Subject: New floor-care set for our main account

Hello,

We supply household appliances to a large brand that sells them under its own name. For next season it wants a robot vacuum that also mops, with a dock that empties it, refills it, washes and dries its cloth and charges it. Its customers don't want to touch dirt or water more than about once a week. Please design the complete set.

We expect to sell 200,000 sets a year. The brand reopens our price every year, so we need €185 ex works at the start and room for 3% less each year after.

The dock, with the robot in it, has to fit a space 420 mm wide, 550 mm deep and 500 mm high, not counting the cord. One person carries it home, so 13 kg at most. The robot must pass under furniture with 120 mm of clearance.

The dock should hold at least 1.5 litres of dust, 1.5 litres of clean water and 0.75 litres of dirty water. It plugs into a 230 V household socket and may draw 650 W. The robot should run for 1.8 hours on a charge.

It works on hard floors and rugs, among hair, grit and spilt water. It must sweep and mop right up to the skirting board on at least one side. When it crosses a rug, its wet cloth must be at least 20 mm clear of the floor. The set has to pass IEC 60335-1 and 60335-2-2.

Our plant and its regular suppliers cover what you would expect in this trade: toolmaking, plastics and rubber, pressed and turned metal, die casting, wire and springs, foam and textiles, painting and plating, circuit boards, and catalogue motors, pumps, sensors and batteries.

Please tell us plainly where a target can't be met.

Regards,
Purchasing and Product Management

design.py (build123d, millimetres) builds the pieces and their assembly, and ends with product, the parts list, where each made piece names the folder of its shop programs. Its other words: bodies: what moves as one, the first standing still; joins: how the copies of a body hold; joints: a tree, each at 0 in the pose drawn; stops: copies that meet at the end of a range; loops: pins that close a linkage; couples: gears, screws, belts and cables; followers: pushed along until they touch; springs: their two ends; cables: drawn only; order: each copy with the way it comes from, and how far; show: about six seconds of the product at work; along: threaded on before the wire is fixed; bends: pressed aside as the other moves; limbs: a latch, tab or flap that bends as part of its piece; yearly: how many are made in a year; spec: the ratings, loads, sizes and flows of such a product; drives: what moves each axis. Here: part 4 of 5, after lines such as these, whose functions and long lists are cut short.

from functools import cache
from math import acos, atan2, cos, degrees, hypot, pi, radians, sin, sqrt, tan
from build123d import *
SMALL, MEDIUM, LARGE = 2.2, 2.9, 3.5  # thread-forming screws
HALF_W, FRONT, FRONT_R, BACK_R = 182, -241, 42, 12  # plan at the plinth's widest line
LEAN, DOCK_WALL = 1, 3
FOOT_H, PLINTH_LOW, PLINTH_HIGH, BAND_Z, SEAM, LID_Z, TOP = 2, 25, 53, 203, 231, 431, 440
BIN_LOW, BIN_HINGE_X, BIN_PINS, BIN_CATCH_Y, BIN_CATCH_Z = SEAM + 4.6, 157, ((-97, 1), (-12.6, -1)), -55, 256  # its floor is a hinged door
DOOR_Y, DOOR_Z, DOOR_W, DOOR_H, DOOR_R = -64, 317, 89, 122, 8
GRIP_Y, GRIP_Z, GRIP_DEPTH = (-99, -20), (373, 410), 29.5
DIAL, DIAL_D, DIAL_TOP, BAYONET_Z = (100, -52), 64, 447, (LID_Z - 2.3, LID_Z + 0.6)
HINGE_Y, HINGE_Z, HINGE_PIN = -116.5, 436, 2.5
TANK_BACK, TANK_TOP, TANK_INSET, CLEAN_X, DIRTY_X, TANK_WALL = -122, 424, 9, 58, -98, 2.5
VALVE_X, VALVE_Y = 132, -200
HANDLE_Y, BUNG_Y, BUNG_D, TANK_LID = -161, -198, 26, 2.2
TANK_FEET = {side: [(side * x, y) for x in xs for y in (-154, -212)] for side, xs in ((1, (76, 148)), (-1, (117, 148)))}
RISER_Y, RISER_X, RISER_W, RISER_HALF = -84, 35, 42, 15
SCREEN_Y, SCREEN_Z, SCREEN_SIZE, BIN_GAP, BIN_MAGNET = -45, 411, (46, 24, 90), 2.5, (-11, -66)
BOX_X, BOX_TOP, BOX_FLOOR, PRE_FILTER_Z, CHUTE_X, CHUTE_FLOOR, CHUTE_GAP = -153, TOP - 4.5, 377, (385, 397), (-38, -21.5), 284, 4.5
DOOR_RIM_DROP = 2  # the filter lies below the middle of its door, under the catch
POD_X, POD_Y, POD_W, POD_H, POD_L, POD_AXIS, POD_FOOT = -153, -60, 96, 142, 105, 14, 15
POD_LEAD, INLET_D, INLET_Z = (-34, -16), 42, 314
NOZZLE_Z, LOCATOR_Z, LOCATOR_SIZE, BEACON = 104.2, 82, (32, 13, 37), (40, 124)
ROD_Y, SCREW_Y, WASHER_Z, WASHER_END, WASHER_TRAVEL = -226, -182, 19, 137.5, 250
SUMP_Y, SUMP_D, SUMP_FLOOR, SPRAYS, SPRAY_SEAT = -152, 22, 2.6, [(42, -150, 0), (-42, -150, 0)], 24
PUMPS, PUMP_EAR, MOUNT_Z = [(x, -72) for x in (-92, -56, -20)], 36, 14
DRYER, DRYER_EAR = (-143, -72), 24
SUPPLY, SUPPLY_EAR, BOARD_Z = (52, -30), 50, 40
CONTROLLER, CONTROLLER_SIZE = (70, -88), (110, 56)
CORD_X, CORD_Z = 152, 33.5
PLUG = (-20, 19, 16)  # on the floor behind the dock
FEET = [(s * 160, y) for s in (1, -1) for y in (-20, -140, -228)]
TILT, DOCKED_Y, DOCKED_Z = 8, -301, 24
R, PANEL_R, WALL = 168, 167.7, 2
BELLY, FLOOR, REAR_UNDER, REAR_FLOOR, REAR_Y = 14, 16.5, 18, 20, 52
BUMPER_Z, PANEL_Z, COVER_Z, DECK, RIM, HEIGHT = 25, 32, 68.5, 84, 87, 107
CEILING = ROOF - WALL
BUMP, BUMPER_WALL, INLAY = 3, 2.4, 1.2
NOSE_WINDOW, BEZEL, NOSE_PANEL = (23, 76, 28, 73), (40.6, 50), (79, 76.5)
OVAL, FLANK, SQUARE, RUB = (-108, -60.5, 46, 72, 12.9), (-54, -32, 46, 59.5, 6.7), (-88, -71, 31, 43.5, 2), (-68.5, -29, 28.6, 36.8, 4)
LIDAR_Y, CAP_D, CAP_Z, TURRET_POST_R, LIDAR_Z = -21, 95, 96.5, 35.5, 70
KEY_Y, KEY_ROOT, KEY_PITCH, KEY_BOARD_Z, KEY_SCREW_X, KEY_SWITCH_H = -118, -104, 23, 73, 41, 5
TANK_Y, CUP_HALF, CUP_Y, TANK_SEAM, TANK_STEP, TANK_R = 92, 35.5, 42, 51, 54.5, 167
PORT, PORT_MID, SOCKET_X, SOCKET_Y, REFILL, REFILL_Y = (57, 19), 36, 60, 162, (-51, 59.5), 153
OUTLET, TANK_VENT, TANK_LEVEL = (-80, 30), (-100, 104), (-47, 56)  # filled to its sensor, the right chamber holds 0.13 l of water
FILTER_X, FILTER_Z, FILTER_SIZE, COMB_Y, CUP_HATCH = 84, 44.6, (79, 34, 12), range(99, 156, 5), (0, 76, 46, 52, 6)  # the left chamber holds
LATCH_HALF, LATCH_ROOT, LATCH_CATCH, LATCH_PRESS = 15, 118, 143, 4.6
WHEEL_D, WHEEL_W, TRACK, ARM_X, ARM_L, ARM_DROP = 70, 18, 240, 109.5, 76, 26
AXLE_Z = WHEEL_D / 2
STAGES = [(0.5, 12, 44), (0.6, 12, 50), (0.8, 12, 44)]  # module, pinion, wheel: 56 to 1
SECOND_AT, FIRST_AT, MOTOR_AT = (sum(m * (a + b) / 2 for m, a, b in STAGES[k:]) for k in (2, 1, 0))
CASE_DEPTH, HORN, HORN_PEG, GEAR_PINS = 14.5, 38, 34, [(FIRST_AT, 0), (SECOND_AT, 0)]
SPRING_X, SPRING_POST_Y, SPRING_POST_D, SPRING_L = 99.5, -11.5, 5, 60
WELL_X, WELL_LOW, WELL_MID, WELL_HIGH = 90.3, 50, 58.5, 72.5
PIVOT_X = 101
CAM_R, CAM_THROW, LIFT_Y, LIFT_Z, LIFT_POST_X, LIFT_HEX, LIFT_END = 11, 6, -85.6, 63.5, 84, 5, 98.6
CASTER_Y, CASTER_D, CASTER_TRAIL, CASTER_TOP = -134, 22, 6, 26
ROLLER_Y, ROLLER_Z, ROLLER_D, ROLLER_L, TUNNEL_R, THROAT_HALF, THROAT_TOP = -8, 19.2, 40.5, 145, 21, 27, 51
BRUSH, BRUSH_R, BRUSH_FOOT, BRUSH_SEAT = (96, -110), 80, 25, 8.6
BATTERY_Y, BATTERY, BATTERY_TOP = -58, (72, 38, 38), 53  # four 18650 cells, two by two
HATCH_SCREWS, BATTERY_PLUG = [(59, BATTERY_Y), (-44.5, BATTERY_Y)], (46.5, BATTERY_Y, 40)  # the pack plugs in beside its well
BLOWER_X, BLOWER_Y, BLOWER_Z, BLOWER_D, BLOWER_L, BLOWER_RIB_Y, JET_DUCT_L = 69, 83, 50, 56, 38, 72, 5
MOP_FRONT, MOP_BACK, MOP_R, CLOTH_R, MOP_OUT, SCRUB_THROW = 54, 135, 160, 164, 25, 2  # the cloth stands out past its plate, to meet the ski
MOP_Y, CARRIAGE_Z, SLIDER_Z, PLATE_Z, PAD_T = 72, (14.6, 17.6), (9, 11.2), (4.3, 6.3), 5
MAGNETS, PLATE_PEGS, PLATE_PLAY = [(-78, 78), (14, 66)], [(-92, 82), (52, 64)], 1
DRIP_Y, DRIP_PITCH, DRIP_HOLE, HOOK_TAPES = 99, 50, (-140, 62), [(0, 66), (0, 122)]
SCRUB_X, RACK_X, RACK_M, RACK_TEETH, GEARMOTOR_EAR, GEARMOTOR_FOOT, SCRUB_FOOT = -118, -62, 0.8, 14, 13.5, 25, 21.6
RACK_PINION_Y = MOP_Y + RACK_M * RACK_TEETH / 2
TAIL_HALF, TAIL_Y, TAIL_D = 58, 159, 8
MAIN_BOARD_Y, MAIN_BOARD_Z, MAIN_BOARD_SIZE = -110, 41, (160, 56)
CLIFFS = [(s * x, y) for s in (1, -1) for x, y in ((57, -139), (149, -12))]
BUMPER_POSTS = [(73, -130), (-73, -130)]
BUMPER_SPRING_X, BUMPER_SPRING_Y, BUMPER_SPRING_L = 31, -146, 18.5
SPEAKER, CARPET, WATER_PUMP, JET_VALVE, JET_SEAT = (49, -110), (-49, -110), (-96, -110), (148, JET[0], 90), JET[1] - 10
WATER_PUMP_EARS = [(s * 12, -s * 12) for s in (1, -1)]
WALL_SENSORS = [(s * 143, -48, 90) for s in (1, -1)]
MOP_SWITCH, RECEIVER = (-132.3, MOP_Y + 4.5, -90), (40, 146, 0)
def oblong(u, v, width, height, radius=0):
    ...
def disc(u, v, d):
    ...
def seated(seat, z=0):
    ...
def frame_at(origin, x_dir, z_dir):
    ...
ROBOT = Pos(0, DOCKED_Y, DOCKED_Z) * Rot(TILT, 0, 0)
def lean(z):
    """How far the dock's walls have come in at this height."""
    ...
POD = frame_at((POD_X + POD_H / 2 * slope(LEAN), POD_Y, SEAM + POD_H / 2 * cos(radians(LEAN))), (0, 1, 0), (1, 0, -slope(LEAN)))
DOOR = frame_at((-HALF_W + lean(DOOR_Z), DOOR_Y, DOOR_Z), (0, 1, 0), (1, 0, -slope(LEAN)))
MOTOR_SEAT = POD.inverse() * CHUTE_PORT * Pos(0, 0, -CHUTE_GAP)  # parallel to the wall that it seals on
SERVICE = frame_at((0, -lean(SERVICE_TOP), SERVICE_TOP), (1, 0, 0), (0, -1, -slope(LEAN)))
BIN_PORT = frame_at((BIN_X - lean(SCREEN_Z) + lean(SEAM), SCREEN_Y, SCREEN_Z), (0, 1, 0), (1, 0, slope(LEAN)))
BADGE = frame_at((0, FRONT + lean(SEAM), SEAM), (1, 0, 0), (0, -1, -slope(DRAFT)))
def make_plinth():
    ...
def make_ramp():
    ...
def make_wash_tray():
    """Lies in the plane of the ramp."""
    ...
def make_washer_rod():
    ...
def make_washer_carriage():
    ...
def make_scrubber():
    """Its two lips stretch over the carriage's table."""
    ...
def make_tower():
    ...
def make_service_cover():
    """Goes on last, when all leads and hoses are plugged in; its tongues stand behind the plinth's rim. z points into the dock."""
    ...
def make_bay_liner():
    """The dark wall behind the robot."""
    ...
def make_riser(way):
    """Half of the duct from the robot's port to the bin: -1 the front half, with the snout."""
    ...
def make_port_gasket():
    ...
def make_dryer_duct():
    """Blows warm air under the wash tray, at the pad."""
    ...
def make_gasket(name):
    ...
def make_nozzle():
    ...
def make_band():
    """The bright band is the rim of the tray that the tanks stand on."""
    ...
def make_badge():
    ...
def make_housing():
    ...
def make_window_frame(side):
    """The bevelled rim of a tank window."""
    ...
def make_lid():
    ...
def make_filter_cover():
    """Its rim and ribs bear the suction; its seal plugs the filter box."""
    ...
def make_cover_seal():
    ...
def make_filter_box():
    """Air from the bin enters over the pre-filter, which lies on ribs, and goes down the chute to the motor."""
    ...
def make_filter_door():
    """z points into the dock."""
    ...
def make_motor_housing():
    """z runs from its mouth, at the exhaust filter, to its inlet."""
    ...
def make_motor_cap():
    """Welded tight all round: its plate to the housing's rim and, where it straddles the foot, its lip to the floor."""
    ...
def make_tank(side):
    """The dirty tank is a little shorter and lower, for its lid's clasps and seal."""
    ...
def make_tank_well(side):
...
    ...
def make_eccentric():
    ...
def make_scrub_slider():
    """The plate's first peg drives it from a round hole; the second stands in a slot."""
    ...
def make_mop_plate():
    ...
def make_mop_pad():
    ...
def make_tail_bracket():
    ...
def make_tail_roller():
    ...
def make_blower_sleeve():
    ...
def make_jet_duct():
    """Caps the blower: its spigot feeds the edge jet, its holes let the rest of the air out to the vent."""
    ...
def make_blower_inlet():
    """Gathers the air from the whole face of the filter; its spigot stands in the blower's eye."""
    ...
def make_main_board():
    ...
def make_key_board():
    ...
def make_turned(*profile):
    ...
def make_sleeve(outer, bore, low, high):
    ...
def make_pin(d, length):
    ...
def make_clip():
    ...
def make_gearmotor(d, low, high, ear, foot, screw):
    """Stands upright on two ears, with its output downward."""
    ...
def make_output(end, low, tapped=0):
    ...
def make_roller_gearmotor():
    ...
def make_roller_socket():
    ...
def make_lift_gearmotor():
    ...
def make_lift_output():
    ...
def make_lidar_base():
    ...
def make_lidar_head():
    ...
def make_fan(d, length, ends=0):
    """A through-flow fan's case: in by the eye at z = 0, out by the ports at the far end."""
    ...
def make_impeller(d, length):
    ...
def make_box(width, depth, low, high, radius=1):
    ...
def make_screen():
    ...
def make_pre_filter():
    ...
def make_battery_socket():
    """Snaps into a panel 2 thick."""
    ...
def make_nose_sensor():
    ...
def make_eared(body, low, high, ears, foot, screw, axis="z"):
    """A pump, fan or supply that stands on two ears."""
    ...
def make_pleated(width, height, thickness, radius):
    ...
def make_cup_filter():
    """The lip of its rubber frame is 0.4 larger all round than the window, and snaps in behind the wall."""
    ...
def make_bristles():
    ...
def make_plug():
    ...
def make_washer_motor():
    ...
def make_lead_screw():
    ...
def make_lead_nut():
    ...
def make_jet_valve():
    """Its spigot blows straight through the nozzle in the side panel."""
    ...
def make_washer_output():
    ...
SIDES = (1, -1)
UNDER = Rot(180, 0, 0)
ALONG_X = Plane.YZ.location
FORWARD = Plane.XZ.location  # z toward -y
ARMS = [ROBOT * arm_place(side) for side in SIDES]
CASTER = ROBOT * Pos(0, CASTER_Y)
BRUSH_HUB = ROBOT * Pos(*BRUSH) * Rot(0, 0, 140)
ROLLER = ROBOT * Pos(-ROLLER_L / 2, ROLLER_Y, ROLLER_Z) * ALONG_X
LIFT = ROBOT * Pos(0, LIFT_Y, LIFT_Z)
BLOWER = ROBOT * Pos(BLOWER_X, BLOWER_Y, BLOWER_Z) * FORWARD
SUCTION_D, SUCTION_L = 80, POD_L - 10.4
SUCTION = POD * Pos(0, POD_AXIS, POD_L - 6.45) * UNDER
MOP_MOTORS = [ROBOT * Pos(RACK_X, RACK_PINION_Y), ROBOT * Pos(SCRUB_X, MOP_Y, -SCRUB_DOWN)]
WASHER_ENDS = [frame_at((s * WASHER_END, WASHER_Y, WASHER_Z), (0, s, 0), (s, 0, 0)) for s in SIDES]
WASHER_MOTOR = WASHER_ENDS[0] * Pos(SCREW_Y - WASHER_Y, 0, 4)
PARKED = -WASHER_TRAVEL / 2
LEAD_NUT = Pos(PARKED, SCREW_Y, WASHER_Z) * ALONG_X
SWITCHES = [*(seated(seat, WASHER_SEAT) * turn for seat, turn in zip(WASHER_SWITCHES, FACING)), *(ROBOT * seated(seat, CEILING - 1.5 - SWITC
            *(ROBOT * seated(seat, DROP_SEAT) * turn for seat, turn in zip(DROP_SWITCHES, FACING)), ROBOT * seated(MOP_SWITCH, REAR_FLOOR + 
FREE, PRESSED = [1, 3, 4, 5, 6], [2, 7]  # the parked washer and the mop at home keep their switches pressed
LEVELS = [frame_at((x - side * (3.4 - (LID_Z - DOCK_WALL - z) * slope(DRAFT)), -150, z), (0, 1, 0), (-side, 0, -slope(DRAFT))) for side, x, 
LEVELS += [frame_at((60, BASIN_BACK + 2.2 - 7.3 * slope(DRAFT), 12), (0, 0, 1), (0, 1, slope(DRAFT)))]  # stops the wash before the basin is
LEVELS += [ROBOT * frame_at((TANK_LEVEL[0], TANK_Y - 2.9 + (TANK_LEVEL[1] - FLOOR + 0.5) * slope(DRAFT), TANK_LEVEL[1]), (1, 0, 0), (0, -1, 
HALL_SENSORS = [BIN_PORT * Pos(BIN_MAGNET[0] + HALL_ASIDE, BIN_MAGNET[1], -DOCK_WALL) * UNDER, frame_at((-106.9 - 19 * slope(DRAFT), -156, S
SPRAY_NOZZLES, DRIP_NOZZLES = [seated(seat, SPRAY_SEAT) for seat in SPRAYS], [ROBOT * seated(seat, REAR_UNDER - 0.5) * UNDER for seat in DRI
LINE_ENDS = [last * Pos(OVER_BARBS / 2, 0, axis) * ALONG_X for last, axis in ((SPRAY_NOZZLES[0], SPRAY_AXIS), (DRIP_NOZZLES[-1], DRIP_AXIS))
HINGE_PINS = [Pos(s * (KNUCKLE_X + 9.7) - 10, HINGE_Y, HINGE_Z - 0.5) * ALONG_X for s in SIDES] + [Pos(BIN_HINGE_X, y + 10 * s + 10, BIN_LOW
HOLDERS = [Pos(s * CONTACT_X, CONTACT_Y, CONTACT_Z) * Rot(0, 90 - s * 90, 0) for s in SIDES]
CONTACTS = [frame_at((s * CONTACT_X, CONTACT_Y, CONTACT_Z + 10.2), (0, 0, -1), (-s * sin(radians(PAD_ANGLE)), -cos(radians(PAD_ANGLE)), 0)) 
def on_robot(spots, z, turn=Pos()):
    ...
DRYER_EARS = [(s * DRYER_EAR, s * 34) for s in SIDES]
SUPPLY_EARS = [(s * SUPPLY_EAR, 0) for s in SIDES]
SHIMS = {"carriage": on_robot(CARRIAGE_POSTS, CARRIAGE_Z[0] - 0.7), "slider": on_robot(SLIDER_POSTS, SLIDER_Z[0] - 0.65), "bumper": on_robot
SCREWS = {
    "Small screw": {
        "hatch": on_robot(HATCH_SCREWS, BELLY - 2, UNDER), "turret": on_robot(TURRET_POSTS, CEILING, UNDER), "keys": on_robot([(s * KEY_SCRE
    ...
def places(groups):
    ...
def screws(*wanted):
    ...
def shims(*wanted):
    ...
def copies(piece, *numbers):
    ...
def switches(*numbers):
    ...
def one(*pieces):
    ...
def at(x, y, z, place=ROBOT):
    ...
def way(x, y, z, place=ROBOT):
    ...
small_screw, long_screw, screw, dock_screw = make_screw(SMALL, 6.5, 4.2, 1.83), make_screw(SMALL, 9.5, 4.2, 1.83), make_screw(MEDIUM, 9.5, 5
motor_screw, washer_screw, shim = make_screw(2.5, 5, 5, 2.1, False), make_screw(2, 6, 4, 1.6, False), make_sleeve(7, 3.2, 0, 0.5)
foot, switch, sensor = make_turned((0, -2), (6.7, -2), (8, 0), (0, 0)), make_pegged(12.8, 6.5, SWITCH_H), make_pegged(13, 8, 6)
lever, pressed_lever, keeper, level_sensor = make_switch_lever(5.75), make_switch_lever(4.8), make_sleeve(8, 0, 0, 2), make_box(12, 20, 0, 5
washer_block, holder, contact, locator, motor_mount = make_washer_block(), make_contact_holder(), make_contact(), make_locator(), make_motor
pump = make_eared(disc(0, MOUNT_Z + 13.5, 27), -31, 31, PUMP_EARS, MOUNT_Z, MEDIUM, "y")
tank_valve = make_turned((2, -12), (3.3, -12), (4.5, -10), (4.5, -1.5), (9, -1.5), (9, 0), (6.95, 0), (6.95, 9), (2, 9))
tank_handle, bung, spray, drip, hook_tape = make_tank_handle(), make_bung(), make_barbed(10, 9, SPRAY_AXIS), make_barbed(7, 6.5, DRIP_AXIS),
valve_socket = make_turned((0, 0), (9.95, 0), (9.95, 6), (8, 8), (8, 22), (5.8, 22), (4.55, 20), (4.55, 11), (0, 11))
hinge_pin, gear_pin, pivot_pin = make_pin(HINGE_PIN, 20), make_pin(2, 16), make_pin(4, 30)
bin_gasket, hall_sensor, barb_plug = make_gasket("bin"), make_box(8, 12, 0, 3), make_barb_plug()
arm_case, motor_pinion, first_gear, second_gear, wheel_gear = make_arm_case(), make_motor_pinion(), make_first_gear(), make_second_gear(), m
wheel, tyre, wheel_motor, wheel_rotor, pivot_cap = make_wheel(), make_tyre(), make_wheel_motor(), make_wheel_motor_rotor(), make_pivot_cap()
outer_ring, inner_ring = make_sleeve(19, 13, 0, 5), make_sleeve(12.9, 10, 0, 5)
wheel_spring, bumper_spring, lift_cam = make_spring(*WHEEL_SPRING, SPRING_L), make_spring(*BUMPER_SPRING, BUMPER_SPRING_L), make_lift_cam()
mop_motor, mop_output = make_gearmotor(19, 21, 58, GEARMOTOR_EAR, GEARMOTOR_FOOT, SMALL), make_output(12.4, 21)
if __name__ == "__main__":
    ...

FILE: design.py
    charge_pad, socket, magnet, cliff, spacer = make_charge_pad(), make_socket(), make_sleeve(8, 0, 0, 2), make_box(12, 8, FLOOR, FLOOR + 10, 0.3), make_sleeve(4, 2.4, BELLY - 2.6, BELLY)
    assembly = Compound(children=[
        Pos() * make_plinth(),  # Plinth-1
        Pos() * make_ramp(),  # Ramp-1
        *[Pos(x, y, FOOT_H) * foot for x, y in FEET],  # Foot
        ROBOT * make_wash_tray(),  # Wash tray-1
        Pos(0, SUMP_Y, SUMP_FLOOR) * make_sleeve(20, 0, 0, 6),  # Strainer-1
        *[place * spray for place in SPRAY_NOZZLES],  # Spray nozzle
        *[place * washer_block for place in WASHER_ENDS],  # Washer block
        Pos(0, ROD_Y, WASHER_Z) * ALONG_X * make_washer_rod(),  # Washer rod-1
        WASHER_MOTOR * Rot(0, 0, 90) * make_washer_motor(),  # Washer motor-1
        WASHER_MOTOR * make_washer_output(),  # Washer output-1
        Pos(0, SCREW_Y, WASHER_Z) * ALONG_X * make_lead_screw(),  # Lead screw-1
        LEAD_NUT * make_lead_nut(),  # Lead nut-1
        Pos(PARKED, 0, 0) * make_washer_carriage(),  # Washer carriage-1
        ROBOT * Pos(PARKED, 0, 0) * make_scrubber(),  # Scrubber-1
        *[place * switch for place in SWITCHES],  # Switch
        *[SWITCHES[k - 1] * lever for k in FREE],  # Switch lever
        *[SWITCHES[k - 1] * pressed_lever for k in PRESSED],  # Pressed lever
        *[Pos(x, y) * pump for x, y in PUMPS],  # Dock pump
        Pos(*DRYER) * make_eared(oblong(0, 0, 60, 58, 12), MOUNT_Z, 48, DRYER_EARS, MOUNT_Z, MEDIUM),  # Dryer-1
        Pos(*SUPPLY) * make_eared(oblong(0, 0, 90, 44, 2), BOARD_Z, BOARD_Z + 28, SUPPLY_EARS, BOARD_Z, MEDIUM),  # Supply-1
        Pos(*CONTROLLER, BOARD_Z) * make_controller(),  # Controller-1
        Pos(CORD_X, 0, CORD_Z) * FORWARD * make_turned((3, -1.5), (7, -1.5), (7, 0.1), (5.45, 0.1), (5.45, 3.1), (5.9, 3.1), (4.6, 9), (3, 9)),  # Cord grip-1
        Pos(*PLUG) * ALONG_X * make_plug(),  # Mains plug-1
        Pos() * make_tower(),  # Tower-1
        SERVICE * make_service_cover(),  # Service cover-1
        Pos() * make_riser(-1),  # Riser front-1
        Pos() * make_riser(1),  # Riser back-1
        Pos(RISER_X, RISER_Y, SEAM - DOCK_WALL) * make_gasket("riser"),  # Riser gasket-1
        Pos() * make_bay_liner(),  # Bay liner-1
        Pos() * make_port_gasket(),  # Port gasket-1
        Pos() * make_dryer_duct(),  # Dryer duct-1
        *[place * holder for place in HOLDERS],  # Contact holder
        *[place * contact for place in CONTACTS],  # Contact
        Pos(REFILL[0], -127, NOZZLE_Z) * FORWARD * make_nozzle(),  # Nozzle-1
        *[Pos(s * SOCKET_X, -128, LOCATOR_Z) * FORWARD * locator for s in SIDES],  # Locator
        Pos(BEACON[0], -116, BEACON[1]) * FORWARD * make_box(24.08, 10.08, 0, 14, 2),  # Beacon-1
        Pos() * make_band(),  # Band-1
        BADGE * make_badge(),  # Badge-1
        Pos(0, FRONT + 12, BAND_Z + 5) * FORWARD * make_box(12.08, 4.08, 0, 8.3, 1.94),  # Status lamp-1
        *[Pos(s * VALVE_X, VALVE_Y, BAND_Z + 2.5) * valve_socket for s in SIDES],  # Valve socket
        POD * make_motor_housing(),  # Motor housing-1
        POD * make_motor_cap(),  # Motor cap-1
        POD * Pos(0, POD_AXIS) * motor_mount,  # Motor mount-1
        POD * Pos(0, POD_AXIS, POD_L - 2.5) * UNDER * motor_mount,  # Motor mount-2
        SUCTION * make_fan(SUCTION_D, SUCTION_L, 52.2),  # Suction motor-1
        SUCTION * make_impeller(SUCTION_D, SUCTION_L),  # Suction rotor-1
        Pos() * make_filter_box(),  # Filter box-1
        Pos() * make_pre_filter(),  # Pre-filter-1
        POD * MOTOR_SEAT * make_gasket("motor"),  # Motor gasket-1
        POD * Pos(*POD_LEAD, POD_L) * UNDER * make_turned((1.9, -1.2), (4.8, -1.2), (4.8, 0), (3.15, 0), (3.15, 2.5), (3.7, 2.5), (3, 4), (1.9, 4)),  # Grommet-1
        DOOR * Pos(0, -DOOR_RIM_DROP, 20.1) * make_gasket("filter"),  # Filter gasket-1
        DOOR * Pos(0, -DOOR_RIM_DROP, DOCK_WALL) * make_pleated(DOOR_W - 4.56, DOOR_H - 4.56 - 2 * DOOR_RIM_DROP, 18, DOOR_R - 2.3),  # Exhaust filter-1
        DOOR * make_filter_door(),  # Filter door-1
        Pos() * make_housing(),  # Housing-1
        Pos() * make_window_frame(1),  # Left window frame-1
        Pos() * make_window_frame(-1),  # Right window frame-1
        *[place * bin_gasket for place in (BIN_PORT, BIN_PORT * Pos(0, 0, -DOCK_WALL - BIN_GAP))],  # Bin gasket
        *[place * hall_sensor for place in HALL_SENSORS],  # Hall sensor
        BIN_PORT * Pos(*BIN_MAGNET) * make_sleeve(20, 0, 0, 1.5),  # Bin keeper-1
        BIN_PORT * Pos(*BIN_MAGNET, 1.6) * make_turned((0, 0), (9.8, 0), (10, 0.2), (10, 2.8), (9.8, 3), (0, 3)),  # Bin magnet-1
        Pos() * make_filter_cover(),  # Filter cover-1
        Pos(0, 0, BOX_TOP - 5) * make_cover_seal(),  # Cover seal-1
        Pos() * make_lid(),  # Lid-1
        *[place * hinge_pin for place in HINGE_PINS],  # Hinge pin
        Pos() * make_tank_well(1),  # Clean well-1
        Pos() * make_tank_well(-1),  # Dirty well-1
        *[place * level_sensor for place in LEVELS],  # Level sensor
        Pos() * make_tank(1),  # Clean tank-1
        Pos() * make_tank_lid(1),  # Clean tank lid-1
        Pos() * make_tank(-1),  # Dirty tank-1
        Pos() * make_tank_lid(-1),  # Dirty tank lid-1
        Pos(0, 0, TANK_TOP - 3) * make_tank_seal(),  # Tank seal-1
        *[Pos(s * VALVE_X, VALVE_Y, SEAM) * tank_valve for s in SIDES],  # Tank valve
        *[Pos(tank_x(s), HANDLE_Y, TANK_TOP + TANK_LID) * tank_handle for s in SIDES],  # Tank handle
        *[Pos(tank_x(s) - s * 6, BUNG_Y, TANK_TOP + TANK_LID) * bung for s in SIDES],  # Bung
        Pos() * make_bin(),  # Bin-1
        Pos() * make_bin_pipe(),  # Bin pipe-1
        Pos(0, 0, SEAM + 2.5) * make_door_seal(),  # Door seal-1
        Pos() * make_bin_door(),  # Bin door-1
        Pos() * make_bin_face(),  # Bin face-1
        Pos(HALF_W - lean(GRIP_Z[0]) - GRIP_DEPTH, 0, 0) * ALONG_X * make_bin_handle(),  # Bin handle-1
        Pos() * make_bin_lid(),  # Bin lid-1
        BIN_PORT * Pos(0, 0, BIN_GAP + 1.5) * make_screen(),  # Screen-1
        Pos(*DIAL) * make_dial(),  # Odour dial-1
        Pos(*DIAL, TOP - 1.3) * make_gasket("dial"),  # Dial gasket-1
        Pos(*DIAL) * make_sleeve(31.9, 0, 408, DIAL_TOP - 2.4),  # Odour cartridge-1
        ROBOT * make_chassis(),  # Chassis-1
        ROBOT * make_top_cover(),  # Top cover-1
        ROBOT * make_deck(),  # Deck-1
        ROBOT * make_top_panel(),  # Top panel-1
        ROBOT * make_top_badge(),  # Top badge-1
        ROBOT * make_keypad(),  # Keypad-1
        ROBOT * Pos(0, KEY_Y, KEY_BOARD_Z - 1.6) * make_key_board(),  # Key board-1
        ROBOT * make_turret_frame(),  # Turret frame-1
        ROBOT * Pos(0, LIDAR_Y) * make_turret_cap(),  # Turret cap-1
        ROBOT * make_rear_window(),  # Rear window-1
        *[ROBOT * pad_place(s) * charge_pad for s in SIDES],  # Charge pad
        ROBOT * make_side_panel(1),  # Left panel-1
        ROBOT * make_side_panel(-1),  # Right panel-1
        ROBOT * make_bumper(),  # Bumper-1
        ROBOT * make_bumper_strip(),  # Bumper strip-1
        ROBOT * make_bezel(),  # Bezel-1
        ROBOT * Pos(0, -163, BEZEL[1] + 1.5) * FORWARD * make_lens(),  # Nose lens-1
        ROBOT * make_nose_window(1),  # Left nose window-1
        ROBOT * make_nose_window(-1),  # Right nose window-1
        ROBOT * make_inlay(1, FLANK),  # Left flank window-1
        ROBOT * make_inlay(-1, FLANK),  # Right flank window-1
        ROBOT * make_inlay(1, SQUARE),  # Corner window-1
        ROBOT * make_inlay(1, OVAL),  # Oval cover-1
        *[ROBOT * Pos(s * BUMPER_SPRING_X, BUMPER_SPRING_Y, FLOOR + 3) * FORWARD * bumper_spring for s in SIDES],  # Bumper spring
        *[ROBOT * Pos(x, y) * spacer for x, y in BUMPER_POSTS],  # Spacer
        *[arm * arm_case for arm in ARMS],  # Arm case
        ARMS[0] * make_arm_lid(1),  # Left arm lid-1
        ARMS[1] * make_arm_lid(-1),  # Right arm lid-1
        *[arm * Pos(MOTOR_AT, 0) * wheel_motor for arm in ARMS],  # Wheel motor
        *[arm * Pos(MOTOR_AT, 0) * wheel_rotor for arm in ARMS],  # Wheel rotor
        *[arm * Pos(MOTOR_AT, 0) * motor_pinion for arm in ARMS],  # Motor pinion
        *[arm * Pos(FIRST_AT, 0) * first_gear for arm in ARMS],  # First gear
        *[arm * Pos(SECOND_AT, 0) * second_gear for arm in ARMS],  # Second gear
        *[arm * wheel_gear for arm in ARMS],  # Wheel gear
        *[arm * Pos(x, 0, -16.25) * gear_pin for arm in ARMS for x, _ in GEAR_PINS],  # Gear pin
        *[arm * outer_ring for arm in ARMS],  # Bearing outer
        *[arm * inner_ring for arm in ARMS],  # Bearing inner
        *[arm * wheel for arm in ARMS],  # Wheel
        *[arm * Pos(0, 0, TRACK / 2 - ARM_X) * tyre for arm in ARMS],  # Tyre
        *[arm * Pos(ARM_L, 0, PIVOT_X - ARM_X - 15) * pivot_pin for arm in ARMS],  # Pivot pin
        *[ROBOT * Pos(s * PIVOT_X, -ARM_L, BELLY) * pivot_cap for s in SIDES],  # Pivot cap
        *[ROBOT * Pos(s * SPRING_X, SPRING_POST_Y - SPRING_POST_D / 2, AXLE_Z + HORN_PEG) * FORWARD * wheel_spring for s in SIDES],  # Wheel spring
        ROBOT * make_lift_gearmotor(),  # Lift motor-1
        LIFT * ALONG_X * make_lift_output(),  # Lift output-1
        LIFT * ALONG_X * make_lift_shaft(),  # Lift shaft-1
        *[LIFT * frame_at((0, 0, 0), (0, -1, 0), (s, 0, 0)) * lift_cam for s in SIDES],  # Lift cam
        CASTER * make_caster_fork(),  # Caster fork-1
        CASTER * Pos(0, 0, CASTER_TOP - 2.5) * make_caster_stem(),  # Caster stem-1
        CASTER * Pos(0, 0, CASTER_TOP - 2.5 + STEM_GROOVE[1]) * make_clip(),  # Caster clip-1
        CASTER * Pos(-10, CASTER_TRAIL, CASTER_D / 2) * ALONG_X * make_pin(3, 20),  # Caster pin-1
        CASTER * Pos(0, CASTER_TRAIL, CASTER_D / 2) * ALONG_X * make_caster_wheel(),  # Caster wheel-1
        ROBOT * make_roller_gearmotor(),  # Roller motor-1
        ROBOT * make_roller_socket(),  # Roller socket-1
        ROLLER * make_roller_core(),  # Roller core-1

        ROLLER * make_roller_sleeve(),  # Roller sleeve-1
        ROLLER * Pos(0, 0, ROLLER_L) * make_roller_plug(),  # Roller plug-1
        ROLLER * Pos(0, 0, ROLLER_L) * make_roller_bush(),  # Roller bush-1
        ROBOT * make_roller_guard(),  # Roller guard-1
        ROBOT * make_squeegee(),  # Squeegee-1
        ROBOT * Pos(*BRUSH) * Rot(0, 0, degrees(atan2(10, 11))) * make_gearmotor(22, FLOOR + 0.5, 48, hypot(10, 11), BRUSH_FOOT, MEDIUM),  # Brush motor-1
        BRUSH_HUB * make_output(BRUSH_SEAT, FLOOR + 0.5, 6),  # Brush output-1
        BRUSH_HUB * make_brush_hub(),  # Brush hub-1
        BRUSH_HUB * make_bristles(),  # Bristles-1
        MOP_MOTORS[0] * mop_motor,  # Mop motor-1
        MOP_MOTORS[1] * Rot(0, 0, 90) * mop_motor,  # Mop motor-2
        *[place * mop_output for place in MOP_MOTORS],  # Mop output
        MOP_MOTORS[0] * make_rack_pinion(),  # Rack pinion-1
        ROBOT * Pos(SCRUB_X, MOP_Y) * make_eccentric(),  # Eccentric-1
        ROBOT * make_mop_carriage(),  # Mop carriage-1
        ROBOT * make_scrub_slider(),  # Scrub slider-1
        ROBOT * make_mop_plate(),  # Mop plate-1
        *[place * hook_tape for place in on_robot(HOOK_TAPES, PLATE_Z[0])],  # Hook tape
        *[place * drip for place in DRIP_NOZZLES],  # Drip nozzle
        *[place * barb_plug for place in LINE_ENDS],  # Barb plug
        ROBOT * Pos(0, 0, PLATE_Z[0] - PAD_T) * make_mop_pad(),  # Mop pad-1
        *[place * magnet for place in [*on_robot(MAGNETS, SLIDER_Z[0]), Pos(*TANK_FEET[-1][0], SEAM - 2)]],  # Magnet
        *[place * keeper for place in on_robot(MAGNETS, SLIDER_Z[0] - 2)],  # Keeper
        ROBOT * make_tail_bracket(),  # Tail bracket-1
        ROBOT * Pos(-7, TAIL_Y, TAIL_D / 2) * ALONG_X * make_pin(2, 14),  # Tail pin-1
        ROBOT * Pos(0, TAIL_Y, TAIL_D / 2) * ALONG_X * make_tail_roller(),  # Tail roller-1
        ROBOT * make_cup(),  # Cup-1
        ROBOT * make_cup_lid(),  # Cup lid-1
        ROBOT * Pos(0, 0, COVER_Z - 0.3) * make_cup_hatch(),  # Cup hatch-1
        ROBOT * Pos(*TANK_VENT, COVER_Z - 0.3 - WALL) * make_turned((0, -2), (4, -2), (4, 0), (2.2, 0), (2.2, 1.4), (1.7, 1.9), (0, 1.9)),  # Tank vent-1
        ROBOT * make_latch(),  # Latch-1
        ROBOT * make_flap(),  # Flap-1
        ROBOT * socket,  # Socket-1
        ROBOT * Pos(0, 0, 2 * PORT_MID) * Rot(0, 180, 0) * socket,  # Socket-2
        ROBOT * Pos(REFILL[0], REFILL_Y, REFILL[1]) * FORWARD * make_turned((4.8, -1.5), (6, -1.5), (6, 0), (4.3, 0), (4.3, WALL + 0.1), (4.9, WALL + 0.1), (3.6, 6), (1.4, 12), (0.5, 12), (2, 6), (2, 0.8)),  # Refill valve-1
        ROBOT * Pos(OUTLET[0], TANK_Y, OUTLET[1]) * FORWARD * make_turned((1.5, -7), (3.97, -7), (3.97, 0), (2.5, 0), (2.5, 6), (1.9, 7), (1.5, 7)),  # Outlet valve-1
        ROBOT * Pos(OUTLET[0], TANK_Y, OUTLET[1]) * FORWARD * make_turned((3.5, 0.4), (4.97, 0.4), (4.97, 10), (1.5, 10), (1.5, 7.5), (2.55, 7.5), (2.55, 2)),  # Outlet socket-1
        ROBOT * make_cup_filter(),  # Cup filter-1
        ROBOT * Pos(0, CUP_Y, 40) * FORWARD * make_gasket("throat"),  # Throat gasket-1
        BLOWER * make_fan(BLOWER_D, BLOWER_L),  # Blower-1
        BLOWER * make_impeller(BLOWER_D, BLOWER_L),  # Blower rotor-1
        BLOWER * Pos(0, 0, BLOWER_Y - BLOWER_RIB_Y) * make_blower_sleeve(),  # Blower sleeve-1
        ROBOT * make_blower_inlet(),  # Blower inlet-1
        ROBOT * Pos(FILTER_X, TANK_Y + 0.9, FILTER_Z) * FORWARD * make_gasket("blower"),  # Blower gasket-1
        BLOWER * make_jet_duct(),  # Jet duct-1
        ROBOT * make_lidar_base(),  # Lidar base-1
        ROBOT * make_lidar_head(),  # Lidar head-1
        ROBOT * Pos(0, BATTERY_Y, BELLY + 0.8 + BATTERY[2] / 2) * ALONG_X * make_box(BATTERY[1], BATTERY[2], -BATTERY[0] / 2, BATTERY[0] / 2, 9),  # Battery-1
        ROBOT * make_battery_hatch(),  # Battery hatch-1
        ROBOT * Pos(*BATTERY_PLUG) * make_battery_socket(),  # Battery socket-1
        ROBOT * Pos(0, MAIN_BOARD_Y, MAIN_BOARD_Z) * make_main_board(),  # Main board-1
        ROBOT * make_nose_sensor(),  # Nose sensor-1
        *[ROBOT * Pos(x, y) * cliff for x, y in CLIFFS],  # Cliff sensor
        *[ROBOT * seated(seat, WELL_LOW + WALL + 0.5) * sensor for seat in WALL_SENSORS],  # Sensor
        ROBOT * seated(RECEIVER, CEILING - 2.5) * UNDER * sensor,  # Sensor-3
        ROBOT * Pos(*SPEAKER) * make_sleeve(28, 0, FLOOR, FLOOR + 6),  # Speaker-1
        ROBOT * Pos(*CARPET) * make_sleeve(16, 0, FLOOR, FLOOR + 12),  # Carpet sensor-1
        ROBOT * Pos(*WATER_PUMP) * make_eared(disc(0, 0, 24), FLOOR + 1, 50, WATER_PUMP_EARS, BRUSH_FOOT, SMALL),  # Water pump-1
        ROBOT * seated(JET_VALVE, JET_SEAT) * make_jet_valve(),  # Jet valve-1
        *[place * shim for place in places(SHIMS)],  # Shim
        *[place * small_screw for place in places(SCREWS["Small screw"])],  # Small screw
        *[place * long_screw for place in places(SCREWS["Long screw"])],  # Long screw
        *[place * screw for place in places(SCREWS["Screw"])],  # Screw
        *[place * dock_screw for place in places(SCREWS["Dock screw"])],  # Dock screw
        *[place * motor_screw for place in places(SCREWS["Motor screw"])],  # Motor screw
        *[place * washer_screw for place in places(SCREWS["Washer screw"])],  # Washer screw
        *[place * washer_screw for place in places(SCREWS["Brush screw"])],  # Brush screw
    ])

# ---------------------------------------------------------------- the product
CHARCOAL, BLACK, GLOSS, SMOKE, CHAMPAGNE, BLUE, NATURAL = "#454547 plastic", "#202022 plastic", "#111113 plastic", "#2b2c30 plastic", "#c4bcae paint", "#5b9be0 plastic", "#ece8dc plastic"
ACETAL, NYLON, V0 = "acetal (POM)", "PA6-GF30", "PC-ABS V0"


def made(material, finish, *names, **more):
    return {name: {"folder": name.lower().replace(" ", "_"), "material": material, "finish": finish, **more} for name in names}


def bought(what, finish="black plastic", material=None, **parts):
    """parts: each piece of the unit, with its grams."""
    return {name.replace("_", " "): {"bought": what, "finish": finish, "grams": grams, **({"material": material} if material else {})} for name, grams in parts.items()}


def tapped(d, pitch, depth):
    return [{"male": False, "d": d, "pitch": pitch, "from": [0, s * 8, 0], "to": [0, s * 8, depth]} for s in SIDES]


PIECES = {
    **made("ABS", CHARCOAL, "Lid", "Filter cover", "Filter door", "Bin", "Bin pipe", "Bin door", "Bin face", "Bin handle", "Bin lid", "Odour dial", "Top cover", "Left panel", "Right panel", "Bumper", "Oval cover", "Latch"),
    **made(V0, CHARCOAL, "Plinth", "Tower", "Housing", "Service cover"),
    **made(V0, BLACK, "Motor housing", "Motor cap", "Filter box", "Contact holder", "Dryer duct", "Clean well", "Dirty well"),
    **made("ABS", BLACK, "Ramp", "Bay liner", "Deck", "Jet duct", "Blower inlet", "Riser front", "Riser back", "Locator", "Left window frame", "Right window frame", "Chassis", "Battery hatch", "Bumper strip", "Roller guard", "Roller core", "Wheel", "Turret frame"),
    **made("ABS", CHAMPAGNE, "Band", "Badge", "Top badge", "Turret cap", "Bezel"),
    **made("ABS", NATURAL, "Nozzle"),
    **made("ABS", BLUE, "Mop plate", "Tail bracket"),
    **made("PP", BLACK, "Wash tray"),
    **made("PC", BLACK, "Clean tank lid", "Dirty tank lid", "Tank handle"),
    **made("PC", "clear #3d95ff", "Clean tank"),
    **made("PC", "clear", "Dirty tank"),
    **made("PC", "white plastic", "Keypad"),
    **made("PC", GLOSS, "Top panel", "Rear window", "Nose lens", "Left nose window", "Right nose window", "Left flank window", "Right flank window", "Corner window", "Socket"),
    **made("PC", SMOKE, "Cup", "Cup lid"),
    **made(NYLON, BLACK, "Arm case", "Left arm lid", "Right arm lid", "Pivot cap", "Caster fork", "Washer carriage", "Scrub slider"),
    **made(ACETAL, NATURAL, "First gear", "Wheel gear", "Lift cam", "Mop carriage", "Eccentric", "Washer block", "Roller bush"),
    **made(ACETAL, BLACK, "Tail roller"),
    **made("PA6", NATURAL, "Motor pinion", "Second gear", "Rack pinion", "Roller plug"),
    **made("PA6", BLACK, "Caster wheel", "Brush hub"),
    **made("rubber NR", "black rubber", "Tyre", "Roller sleeve", "Motor mount", "Blower sleeve"),
    **made("rubber EPDM", "#5b9be0 rubber", "Scrubber"),
    **made("rubber EPDM", "black rubber", "Flap", "Bung", "Cup hatch", "Squeegee"),
    **made("foam", "#2a2a2a foam", "Filter gasket", "Bin gasket", "Motor gasket", "Riser gasket", "Dial gasket", "Door seal", "Cover seal", "Tank seal", "Port gasket", "Throat gasket", "Blower gasket"),
    **made("felt", "#9a9a9a felt", "Mop pad"),
    **made("phosphor bronze", "nickel", "Contact", flexible=True),
    **made("brass C260", "nickel", "Charge pad"),
    **made("stainless steel 304", "stainless steel", "Washer rod"),
    **made("steel C45", "zinc steel", "Lift shaft"),
    **made("cold-heading steel C10C", "zinc steel", "Caster stem"),
    **made("stainless steel 304", "stainless steel", "Wheel spring", "Bumper spring"),
    **made("FR4", "green", "Main board", "Key board", "Controller"),
    **{name: {"bought": size} for name, size in {
        "Small screw": "TAPPING 2.2x6.5", "Long screw": "TAPPING 2.2x9.5", "Screw": "TAPPING 2.9x9.5", "Dock screw": "TAPPING 3.5x13", "Motor screw": "ISO7045 M2.5x5", "Washer screw": "ISO7045 M2x6", "Brush screw": "ISO7045 M2x6",
        "Shim": "ISO7089 M3", "Foot": "FOOT 16x2", "Gear pin": "ISO2338 2x16", "Pivot pin": "ISO2338 4x30", "Bin magnet": "MAGNET 20x3",
        "Caster clip": "DIN6799 4", "Bearing outer": "BEARING 6800", "Bearing inner": "BEARING 6800", "Magnet": "MAGNET 8x2"}.items()},
    **{name: {"bought": f"plain pin {size}, knurled over the last 2 mm of one end", "finish": "stainless steel", "material": "stainless steel 304"}
       for name, size in (("Hinge pin", "2.5x20"), ("Caster pin", "3x20"), ("Tail pin", "2x14"))},
    **bought("steel counter disc 20 x 1.5 for magnets", "zinc steel", "mild steel S235", Bin_keeper=3.7),
    **bought("flat fan spray nozzle 110 degrees, with through barbs", material="ABS", Spray_nozzle=2),
    **bought("cable grommet for 4 mm in a 6 mm hole", "black rubber", "rubber EPDM", Grommet=0.2),
    **bought("DC motor RS-365 14.4 V 9 W with magnetic encoder and knurled D-shaft", "zinc steel", Wheel_motor=70, Wheel_rotor=3),
    **bought("geared motor RS-395 14.4 V 15 W, 8:1, with square socket", Roller_motor=150, Roller_socket=8),
    **bought("geared motor 22 mm 14.4 V 2 W, 50:1, D-shaft tapped M2", "zinc steel", Brush_motor=50, Brush_output=2),
    **bought("geared motor 19 mm 14.4 V 2 W, 100:1, knurled D-shaft", "zinc steel", Mop_motor=43, Mop_output=2),
    **bought("self-locking worm geared motor 14.4 V 6 W, 300:1, hollow hexagon output, home sensor", "zinc steel", Lift_motor=150, Lift_output=12),
    **bought("brushless blower motor 14.4 V 40 W with its driver", Blower=150, Blower_rotor=35),
    **bought("360 degree lidar module 5 V 2 W with its motor and belt", Lidar_base=120, Lidar_head=55),
    **bought("suction motor 230 V 600 W, double insulated, with thermal cut-out", "zinc steel", Suction_motor=1000, Suction_rotor=80),
    **bought("geared motor 22 mm 24 V 4 W, 300 rpm", "zinc steel", Washer_motor=59, Washer_output=1),
    **bought("stainless lead screw Tr8x8 with flanged acetal nut", "stainless steel", Lead_screw=90, Lead_nut=4),
    **bought("Li-ion pack 14.8 V 3000 mAh, 4 x 18650, with protection, 10 A fuse and thermistor", "#a6d96a plastic", Battery=200),
    **bought("peristaltic pump 14.4 V 1 W", Water_pump=50),
    **bought("solenoid air valve 14.4 V 1 W", Jet_valve=25),
    **bought("obstacle and dirt sensor module 3.3 V", Nose_sensor=28),
    **bought("infrared cliff sensor 3.3 V", Cliff_sensor=2),
    **bought("infrared emitter and receiver 3.3 V, for wall and dock", Sensor=2),
    **bought("lever microswitch D2F", Switch=0.6),
    **{name: {"bought": "lever microswitch D2F", "finish": "stainless steel", "material": "stainless spring steel 301", "flexible": True} for name in ("Switch lever", "Pressed lever")},
    **bought("capacitive water level sensor 5 V", Level_sensor=2),
    **bought("Hall switch module 5 V", Hall_sensor=1),
    **bought("ultrasonic carpet sensor 3.3 V in a 16 mm rubber sleeve", "black rubber", "rubber EPDM", Carpet_sensor=4),
    **bought("latching panel socket, 3 poles, 10 A", "white plastic", "PA6", Battery_socket=2),
    **bought("pressure-compensating drip nozzle 1 ml/min, with through barbs", material="ABS", Drip_nozzle=0.7),
    **bought("push-in end plug for a 1.5 mm bore", material="PP", Barb_plug=0.02),
    **bought("push-in silicone vent with watertight ePTFE membrane, for a 4 mm hole", "white rubber", "silicone", Tank_vent=0.2),
    **bought("self-adhesive hook tape 120 x 12", material="PA6", Hook_tape=0.6),
    **bought("steel counter disc 8 x 2 for magnets", "zinc steel", "mild steel S235", Keeper=0.8),
    **bought("speaker 28 mm 8 ohm 1 W with adhesive ring", Speaker=7),
    **bought("diaphragm water pump 24 V 4 W with spring-loaded anti-siphon valve", Dock_pump=105),
    **bought("drying fan 24 V 3 W with PTC heater 40 W, thermostat and thermal fuse", Dryer=130),
    **bought("enclosed supply 230 V to 24 V 65 W, with mains fuse and relay", Supply=260),
    **bought("infrared docking beacon and receiver 5 V", Beacon=3),
    **bought("LED status lamp 5 V", "#303030 plastic", Status_lamp=1),
    **bought("strain relief grommet and cord clamp for 6 mm cord", material="PA6", Cord_grip=2),
    **bought("tank check valve 14 mm", material="ABS", Tank_valve=3),
    **bought("valve socket with O-ring and hose barbs", material="ABS", Valve_socket=5),
    **bought("tank check valve 8 mm", material="ABS", Outlet_valve=1),
    **bought("valve socket 10 mm with O-ring and hose barb", material="ABS", Outlet_socket=1),
    **bought("mains plug CEE 7/17 16 A 250 V", Mains_plug=35),
    **bought("flanged duckbill valve for an 8 mm hole", "#2f5f9f rubber", "silicone", Refill_valve=1),
    **bought("foot strainer 20 mm with hose barb", "stainless steel", Strainer=2),
    **bought("stainless mesh screen 46 x 24 x 90", "stainless steel", Screen=30),
    **bought("pleated HEPA H13 filter 84 x 113 x 18", "white paper", "card", Exhaust_filter=45),
    **bought("washable pleated filter 79 x 34 x 12 in a rubber frame", "white paper", "rubber EPDM", Cup_filter=13),
    **bought("odour cartridge 32 mm", "#39a7a0 plastic", "ABS", Odour_cartridge=25),
    **bought("nylon spacer 4 x 2.4 x 2.6", "white plastic", "PA6", Spacer=0.1),
    "Pre-filter": {"bought": "open-cell foam filter 133 x 89 x 12", "finish": "#666666 foam", "material": "foam", "grams": 6},
    "Bristles": {"bought": "nylon bristle tuft", "finish": "black plastic", "material": "PA6", "grams": 1, "flexible": True},
}
PIECES["Wheel motor"]["threads"], PIECES["Washer motor"]["threads"] = tapped(2.5, 0.45, 3.5), tapped(2, 0.4, 4)
PIECES["Brush output"]["threads"] = [{"male": False, "d": 2, "pitch": 0.4, "from": [0, 0, BRUSH_SEAT], "to": [0, 0, BRUSH_SEAT + 6]}]
NAMES = ("left", "right")
X, UP, DOWN, AHEAD, BEHIND = way(1, 0, 0), way(0, 0, 1), way(0, 0, -1), way(0, -1, 0), way(0, 1, 0)
RISE, FALL, LEFT, RIGHT, FRONTWARD, BACKWARD = [0, 0, 1], [0, 0, -1], [1, 0, 0], [-1, 0, 0], [0, -1, 0], [0, 1, 0]
POD_IN, POD_OUT = way(0, 0, 1, POD), way(0, 0, -1, POD)
BUMPER_TRIM = one("Bezel", "Left nose window", "Right nose window", "Left flank window", "Right flank window", "Corner window", "Oval cover")
CUP_PARTS = one("Cup", "Cup lid", "Cup hatch", "Tank vent", "Latch", "Flap", "Refill valve", "Outlet valve", "Cup filter", "Throat gasket") + copies("Socket", 1, 2)
BODIES = {
    "dock": one("Plinth"),
    "lid": one("Lid") + copies("Hinge pin", 1, 2),
    "clean tank": one("Clean tank", "Clean tank lid", "Tank valve", "Tank handle", "Bung"),
    "dirty tank": one("Dirty tank", "Dirty tank lid", "Tank seal") + ["Tank valve-2", "Tank handle-2", "Bung-2", "Magnet-3"],
    "bin": one("Bin", "Bin pipe", "Bin face", "Bin handle", "Bin lid", "Screen", "Bin magnet", "Dial gasket"),
    "bin door": one("Bin door", "Door seal") + copies("Hinge pin", 3, 4),
    "dial": one("Odour dial", "Odour cartridge"),
    "suction rotor": one("Suction rotor"),
    "lead screw": one("Lead screw", "Washer output"),
    "washer": one("Washer carriage", "Lead nut", "Scrubber") + screws("lead nut"),
    "robot": one("Chassis", "Top cover", "Deck", "Jet duct", "Top panel", "Top badge", "Keypad", "Key board", "Turret frame", "Turret cap", "Rear window", "Left panel", "Right panel", "Lift motor", "Roller motor", "Roller bush",
                 "Roller guard", "Brush motor", "Mop motor", "Tail bracket", "Tail pin", "Blower", "Blower sleeve", "Blower gasket", "Lidar base", "Battery", "Battery hatch", "Main board", "Nose sensor",
                 "Speaker", "Water pump", "Outlet socket", "Jet valve", "Squeegee", "Blower inlet", "Battery socket", "Carpet sensor")
             + [c for piece in ("Charge pad", "Bumper spring", "Spacer", "Pivot pin", "Pivot cap", "Wheel spring") for c in copies(piece, 1, 2)]
             + copies("Cliff sensor", 1, 2, 3, 4) + copies("Sensor", 1, 2, 3) + copies("Drip nozzle", 1, 2, 3, 4, 5) + ["Barb plug-2", "Level sensor-4"] + switches(3, 4, 5, 6, 7) + shims("carriage", "bumper")
             + screws("hatch", "turret", "keys", "tail", "carriage", "rack motor", "water pump", "bumper", "pivots", "cover", "brush motor", "roller motor", "lift motor", "lidar", "nose", "main board"),
    "cup": CUP_PARTS,
    "bumper": one("Bumper", "Bumper strip", "Nose lens") + BUMPER_TRIM,
    "lift shaft": one("Lift shaft", "Lift output") + copies("Lift cam", 1, 2),
    "caster": one("Caster fork", "Caster stem", "Caster clip", "Caster pin"),
    "caster wheel": one("Caster wheel"),
    "tail roller": one("Tail roller"),
    "roller": one("Roller core", "Roller sleeve", "Roller plug", "Roller socket"),
    "side brush": one("Brush hub", "Brush output", "Bristles") + screws("side brush"),
    "lidar": one("Lidar head"),
    "blower rotor": one("Blower rotor"),
    "rack pinion": one("Rack pinion", "Mop output"),
    "mop carriage": one("Mop carriage") + ["Mop motor-2"] + shims("slider") + screws("slider", "scrub motor"),
    "eccentric": ["Eccentric-1", "Mop output-2"],
    "mop": one("Scrub slider", "Mop plate", "Mop pad") + copies("Magnet", 1, 2) + copies("Keeper", 1, 2) + copies("Hook tape", 1, 2),
}


def joint(name, kind, on, moves, place, axis, span=None, **more):
    return {"name": name, "type": kind, "on": on, "moves": moves, "at": place, "axis": axis, **({"range": span} if span else {}), **more}


def put(what, direction=None, travel=40, **more):
    return {"put": what if isinstance(what, list) else [what], **({"from": direction, "travel": travel} if direction else {}), **more}


def group(name, *steps):
    return {"group": name, "steps": list(steps)}


def scaled(direction, length):
    return [v * length for v in direction]


DRIVE_OUT, PITCH, LID_OPEN, BIN_OUT, BIN_OPEN, CATCH_OPEN = 360, 13.5, 93.5, 200, 143.2, 5
CASTER_AXLE = at(0, CASTER_Y + CASTER_TRAIL, CASTER_D / 2)
OFF_RAMP = [round(v, 6) for v in Vector(0, -DRIVE_OUT, CASTER_D / 2 - CASTER_AXLE[2]).normalized()]
JOINTS = [
    joint("drive", "turn-slide", "dock", "robot", CASTER_AXLE, OFF_RAMP, {"slide": [0, DRIVE_OUT], "turn": [TILT - PITCH, TILT]}, about=[-1, 0, 0], loose=True, after={"drive.slide": DRIVE_OUT}),  # it drives freely on its wheels; this is its way off the ramp
    joint("lid", "hinge", "dock", "lid", [0, HINGE_Y, HINGE_Z - 0.5], [-1, 0, 0], [0, LID_OPEN], holds_by="hand"),
    joint("clean tank", "slide", "dock", "clean tank", [VALVE_X, VALVE_Y, SEAM], RISE, [0, 350], loose=True, after={"lid": LID_OPEN}),
    joint("dirty tank", "slide", "dock", "dirty tank", [-VALVE_X, VALVE_Y, SEAM], RISE, [0, 350], loose=True, after={"lid": LID_OPEN}),
    joint("bin", "slide", "dock", "bin", [*DIAL, SEAM], [1, 0, 0], [0, BIN_OUT], loose=True),  # its magnet holds it in against the gasket
    joint("bin door", "hinge", "bin", "bin door", [BIN_HINGE_X, BIN_CATCH_Y, BIN_LOW], FRONTWARD, [0, BIN_OPEN], holds_by=one("Bin door", "Bin"), after={"bin": BIN_OUT, "door catch": CATCH_OPEN}),
    joint("dial", "hinge", "bin", "dial", [*DIAL, TOP], RISE, holds_by=one("Dial gasket", "Odour dial")),  # at a quarter turn it lifts out, with the cartridge
    joint("suction", "hinge", "dock", "suction rotor", at(0, 0, 50, SUCTION), way(0, 0, 1, SUCTION)),
    joint("washer", "slide", "dock", "washer", [PARKED, ROD_Y, WASHER_Z], [1, 0, 0], [0, WASHER_TRAVEL]),
    joint("lead screw", "hinge", "dock", "lead screw", [0, SCREW_Y, WASHER_Z], [1, 0, 0]),
    joint("cup", "slide", "robot", "cup", at(0, TANK_Y, PORT_MID), BEHIND, [0, 130], comes_out=True, after={"latch": LATCH_PRESS, "drive.slide": DRIVE_OUT}),
    joint("bumper", "slide", "robot", "bumper", at(0, -R, BELLY), BEHIND, [0, BUMP], holds_by="load"),  # what it meets moves it, and two springs bring it back
    joint("lift", "hinge", "robot", "lift shaft", at(0, LIFT_Y, LIFT_Z), way(-1, 0, 0), [0, 180]),
    joint("caster", "hinge", "robot", "caster", at(0, CASTER_Y, CASTER_TOP), UP, holds_by="load"),
    joint("caster wheel", "hinge", "caster", "caster wheel", at(0, CASTER_Y + CASTER_TRAIL, CASTER_D / 2), X),
    joint("tail roller", "hinge", "robot", "tail roller", at(0, TAIL_Y, TAIL_D / 2), X),
    joint("roller", "hinge", "robot", "roller", at(0, ROLLER_Y, ROLLER_Z), X),
    joint("side brush", "hinge", "robot", "side brush", at(*BRUSH, BELLY), DOWN),
    joint("lidar", "hinge", "robot", "lidar", at(0, LIDAR_Y, 75), UP),
    joint("blower", "hinge", "robot", "blower rotor", at(0, 0, 25, BLOWER), AHEAD),
    joint("mop out", "slide", "robot", "mop carriage", at(0, MOP_Y, CARRIAGE_Z[0]), X, [0, MOP_OUT], after={"drive.slide": DRIVE_OUT}),
    joint("rack pinion", "hinge", "robot", "rack pinion", at(RACK_X, RACK_PINION_Y, REAR_FLOOR), UP),
    joint("scrub", "hinge", "mop carriage", "eccentric", at(SCRUB_X, MOP_Y, REAR_FLOOR), UP),
    joint("pad", "slide", "mop carriage", "mop", at(0, MOP_Y, SLIDER_Z[1]), X, [-SCRUB_THROW, SCRUB_THROW]),
]
COUPLES = [
    {"follows": "lead screw", "drive": "washer", "ratio": -360 / 8, "between": ["Lead screw-1", "Lead nut-1"], "unit": True},
    {"follows": "rack pinion", "drive": "mop out", "ratio": degrees(2 / (RACK_M * RACK_TEETH)), "between": ["Rack pinion-1", "Mop carriage-1"]},
]
DRIVES = [
    {"joint": "lift", "by": one("Lift motor", "Lift output"), "rated": 0.8, "peak": 2, "speed": 120, "brake": True},
    {"joint": "roller", "by": one("Roller motor", "Roller socket"), "rated": 0.07, "peak": 0.25, "speed": 7200},
    {"joint": "side brush", "by": one("Brush motor", "Brush output"), "rated": 0.03, "peak": 0.12, "speed": 1080},
    {"joint": "lidar", "by": one("Lidar base", "Lidar head"), "rated": 0.005, "peak": 0.015, "speed": 1980},
    {"joint": "blower", "by": one("Blower", "Blower rotor"), "rated": 0.016, "peak": 0.03, "speed": 108000},
    {"joint": "mop out", "by": one("Mop motor", "Mop output"), "rated": 10, "peak": 30, "speed": 25},
    {"joint": "scrub", "by": ["Mop motor-2", "Mop output-2"], "rated": 0.07, "peak": 0.2, "speed": 600},
    {"joint": "washer", "by": one("Washer motor", "Washer output"), "rated": 20, "peak": 50, "speed": 40},
    {"joint": "suction", "by": one("Suction motor", "Suction rotor"), "rated": 0.12, "peak": 0.3, "speed": 192000},
]
JOINS = [
    *([foot, "Plinth-1", "glue"] for foot in copies("Foot", *range(1, len(FEET) + 1))),
    *([a, b, how] for how, pairs in {
        "rests": [("Ramp-1", "Plinth-1"), ("Wash tray-1", "Plinth-1"), ("Strainer-1", "Plinth-1"), ("Filter cover-1", "Housing-1")],
        "snap": [("Filter door-1", "Housing-1"), ("Cord grip-1", "Plinth-1"), ("Dirty tank lid-1", "Dirty tank-1"), ("Roller guard-1", "Chassis-1"), ("Battery socket-1", "Chassis-1"), ("Cup filter-1", "Cup-1")],
        "clamp": [("Scrubber-1", "Washer carriage-1")],
        "magnet": list(zip(copies("Magnet", 1, 2), copies("Keeper", 1, 2))),
        "sew": [("Mop pad-1", tape) for tape in copies("Hook tape", 1, 2)],
        "weld": [("Riser front-1", "Riser back-1"), ("Motor cap-1", "Motor housing-1"), ("Bin face-1", "Bin-1"), ("Bin lid-1", "Bin-1"), ("Bin pipe-1", "Bin-1"), ("Bin handle-1", "Bin face-1"),
                 *((c, "Housing-1") for c in one("Clean well", "Dirty well", "Filter box")), ("Bumper strip-1", "Bumper-1"), ("Cup lid-1", "Cup-1"),
                 ("Latch-1", "Cup lid-1"), ("Socket-1", "Cup-1"), ("Socket-2", "Cup-1"), ("Turret cap-1", "Turret frame-1"), ("Outlet valve-1", "Cup-1"), *((c, "Band-1") for c in copies("Valve socket", 1, 2)), ("Clean tank lid-1", "Clean tank-1"),
                 *(pair for k, name in ((1, "Clean"), (2, "Dirty")) for pair in ((f"Tank handle-{k}", f"{name} tank lid-1"), (f"Tank valve-{k}", f"{name} tank-1")))],  # ultrasonic
        "glue": [("Riser front-1", "Tower-1"), ("Bay liner-1", "Tower-1"), ("Dryer duct-1", "Dryer-1"), ("Badge-1", "Band-1"), ("Top panel-1", "Deck-1"), ("Top badge-1", "Deck-1"), ("Jet duct-1", "Blower-1"), ("Blower inlet-1", "Blower-1"),
                 ("Screen-1", "Bin-1"), ("Outlet socket-1", "Chassis-1"), ("Left window frame-1", "Housing-1"), ("Right window frame-1", "Housing-1"), ("Nose lens-1", "Bezel-1"), ("Flap-1", "Cup-1"), ("Bristles-1", "Brush hub-1"),
                 *((c, "Tower-1") for c in copies("Contact holder", 1, 2) + copies("Locator", 1, 2) + one("Nozzle")), *zip(copies("Contact", 1, 2), copies("Contact holder", 1, 2)), *((c, "Bumper-1") for c in BUMPER_TRIM),
                 *((c, "Top cover-1") for c in one("Deck", "Keypad", "Rear window") + copies("Charge pad", 1, 2)),
                 ("Bin keeper-1", "Housing-1"), ("Bin magnet-1", "Bin-1"), *((c, "Scrub slider-1") for c in copies("Magnet", 1, 2)), ("Magnet-3", "Dirty tank-1"), *((c, "Mop plate-1") for c in copies("Keeper", 1, 2)),
                 # These come with an adhesive backing
                 ("Port gasket-1", "Riser front-1"), ("Filter gasket-1", "Motor cap-1"), ("Bin gasket-1", "Housing-1"), ("Bin gasket-2", "Filter box-1"), ("Throat gasket-1", "Cup-1"), ("Blower gasket-1", "Blower inlet-1"),
                 ("Motor gasket-1", "Motor housing-1"), ("Riser gasket-1", "Riser front-1"), ("Door seal-1", "Bin door-1"), ("Dial gasket-1", "Bin lid-1"), ("Cover seal-1", "Filter cover-1"), ("Tank seal-1", "Dirty tank lid-1"),
                 ("Squeegee-1", "Roller guard-1"), ("Speaker-1", "Chassis-1"), *((c, "Mop plate-1") for c in copies("Hook tape", 1, 2)),
                 *zip(copies("Level sensor", 1, 2, 3, 4) + copies("Hall sensor", 1, 2), one("Clean well", "Dirty well", "Plinth", "Chassis", "Housing", "Band"))],
        "press": [("Lead screw-1", "Washer output-1"), ("Pre-filter-1", "Filter box-1"), ("Cover seal-1", "Filter box-1"), ("Grommet-1", "Motor housing-1"), ("Motor mount-1", "Motor cap-1"), ("Motor mount-2", "Motor housing-1"),
                  *((c, "Suction motor-1") for c in copies("Motor mount", 1, 2)), ("Exhaust filter-1", "Filter door-1"), *zip(copies("Hinge pin", 1, 2, 3, 4), one("Lid", "Lid", "Bin door", "Bin door")),
                  ("Bung-1", "Clean tank lid-1"), ("Bung-2", "Dirty tank lid-1"), *((c, "Lift shaft-1") for c in one("Lift output") + copies("Lift cam", 1, 2)),
                  ("Caster stem-1", "Caster fork-1"),  # its head and its clip keep it, whatever the fit
                  ("Caster pin-1", "Caster fork-1"), ("Tail pin-1", "Tail bracket-1"), ("Roller sleeve-1", "Roller core-1"), ("Roller plug-1", "Roller core-1"),
                  ("Rack pinion-1", "Mop output-1"), ("Eccentric-1", "Mop output-2"), ("Refill valve-1", "Cup lid-1"), ("Cup hatch-1", "Cup lid-1"), ("Tank vent-1", "Cup lid-1"), ("Blower sleeve-1", "Blower-1"),
                  ("Odour cartridge-1", "Odour dial-1"), ("Barb plug-1", "Spray nozzle-1"), ("Barb plug-2", "Drip nozzle-5"),
                  # On their pegs and in their seats
                  ("Beacon-1", "Tower-1"), ("Status lamp-1", "Band-1"), *((c, "Top cover-1") for c in ["Sensor-3"] + copies("Switch", 3, 4)), *((c, "Plinth-1") for c in copies("Switch", 1, 2) + copies("Spray nozzle", 1, 2)),
                  *((c, "Chassis-1") for c in one("Carpet sensor", "Jet valve") + copies("Cliff sensor", 1, 2, 3, 4) + copies("Sensor", 1, 2) + copies("Switch", 5, 6, 7) + copies("Drip nozzle", 1, 2, 3, 4, 5))],
    }.items() for a, b in pairs),
]
FOLLOWERS, SPRINGS, MODULES = [], [], []

for k, side, name, arm in zip((1, 2), SIDES, NAMES, ARMS):
    part = lambda *pieces: [f"{piece}-{k}" for piece in pieces]
    lid, pins, out, back = f"{name.title()} arm lid-1", copies("Gear pin", 2 * k - 1, 2 * k), way(side, 0, 0), way(-side, 0, 0)
    BODIES |= {f"{name} arm": part("Arm case", "Wheel motor", "Bearing outer") + [lid] + pins + screws(f"{name} arm", f"{name} motor"),
               f"{name} wheel": part("Wheel gear", "Wheel", "Tyre", "Bearing inner") + screws(f"{name} wheel"),
               f"{name} second gear": part("Second gear"), f"{name} first gear": part("First gear"), f"{name} rotor": part("Wheel rotor", "Motor pinion")}
    train = [(f"{name} wheel", 0), (f"{name} second gear", SECOND_AT), (f"{name} first gear", FIRST_AT), (f"{name} rotor", MOTOR_AT)]
    gears = part("Wheel gear", "Second gear", "First gear", "Motor pinion")
    JOINTS += [joint(f"{name} arm", "hinge", "robot", f"{name} arm", at(ARM_L, 0, -8, arm), way(-1, 0, 0), [0, ARM_DROP]), *(joint(body, "hinge", f"{name} arm", body, at(x, 0, -8, arm), X) for body, x in train)]
    COUPLES += [{"follows": train[n + 1][0], "drive": train[n][0], "ratio": -STAGES[2 - n][2] / STAGES[2 - n][1], "between": [gears[n + 1], gears[n]]} for n in range(3)]
    DRIVES += [{"joint": f"{name} wheel", "by": part("Wheel motor", "Wheel rotor"), "rated": 0.3, "peak": 1, "speed": 492}]
    FOLLOWERS += [{"joint": f"{name} arm", "between": [lid, f"Lift cam-{k}"], "toward": -1}]
    SPRINGS += [{"copy": f"Wheel spring-{k}", "from": ["robot", at(side * SPRING_X, SPRING_POST_Y - SPRING_POST_D / 2, AXLE_Z + HORN_PEG)], "to": [f"{name} arm", at(side * SPRING_X, SPRING_POST_Y - SPRING_POST_D / 2 - SPRING_L, AXLE_Z + HORN_PEG)]},
                {"copy": f"Bumper spring-{k}", "from": ["robot", at(side * BUMPER_SPRING_X, BUMPER_SPRING_Y, FLOOR + 3)], "to": ["bumper", at(side * BUMPER_SPRING_X, BUMPER_SPRING_Y - BUMPER_SPRING_L, FLOOR + 3)]}]
    JOINS += [[a, b, "press"] for a, b in (part("Bearing outer", "Arm case"), part("Bearing inner", "Wheel gear"), part("Motor pinion", "Wheel rotor"), part("Tyre", "Wheel"), *((pin, f"Arm case-{k}") for pin in pins))]
    MODULES += [group(f"{name} wheel", put(part("Wheel")), put(part("Tyre"), out, 25)), group(f"{name} motor", put(part("Wheel motor", "Wheel rotor")), put(part("Motor pinion"), back, 10)),
                group(f"{name} module", put(part("Arm case")), put(part("Bearing outer", "Bearing inner"), out, 10), put(f"@{name} motor", out, 15), put(screws(f"{name} motor"), back, 20), put(pins, back, 20),
                      put(part("Wheel gear"), back, 35), put(part("First gear"), back, 20), put(part("Second gear"), back, 20), put(lid, back, 20), put(screws(f"{name} arm"), back, 15),
                      put(f"@{name} wheel", out, 25), put(screws(f"{name} wheel"), out, 20), put(part("Pivot pin"), back, 35))]

ROBOT_STEPS = [
    put("Chassis-1"),
    group("caster", put("Caster fork-1"), put("Caster stem-1", DOWN, 30), put("Caster wheel-1", DOWN, 25), put("Caster pin-1", X, 30)),
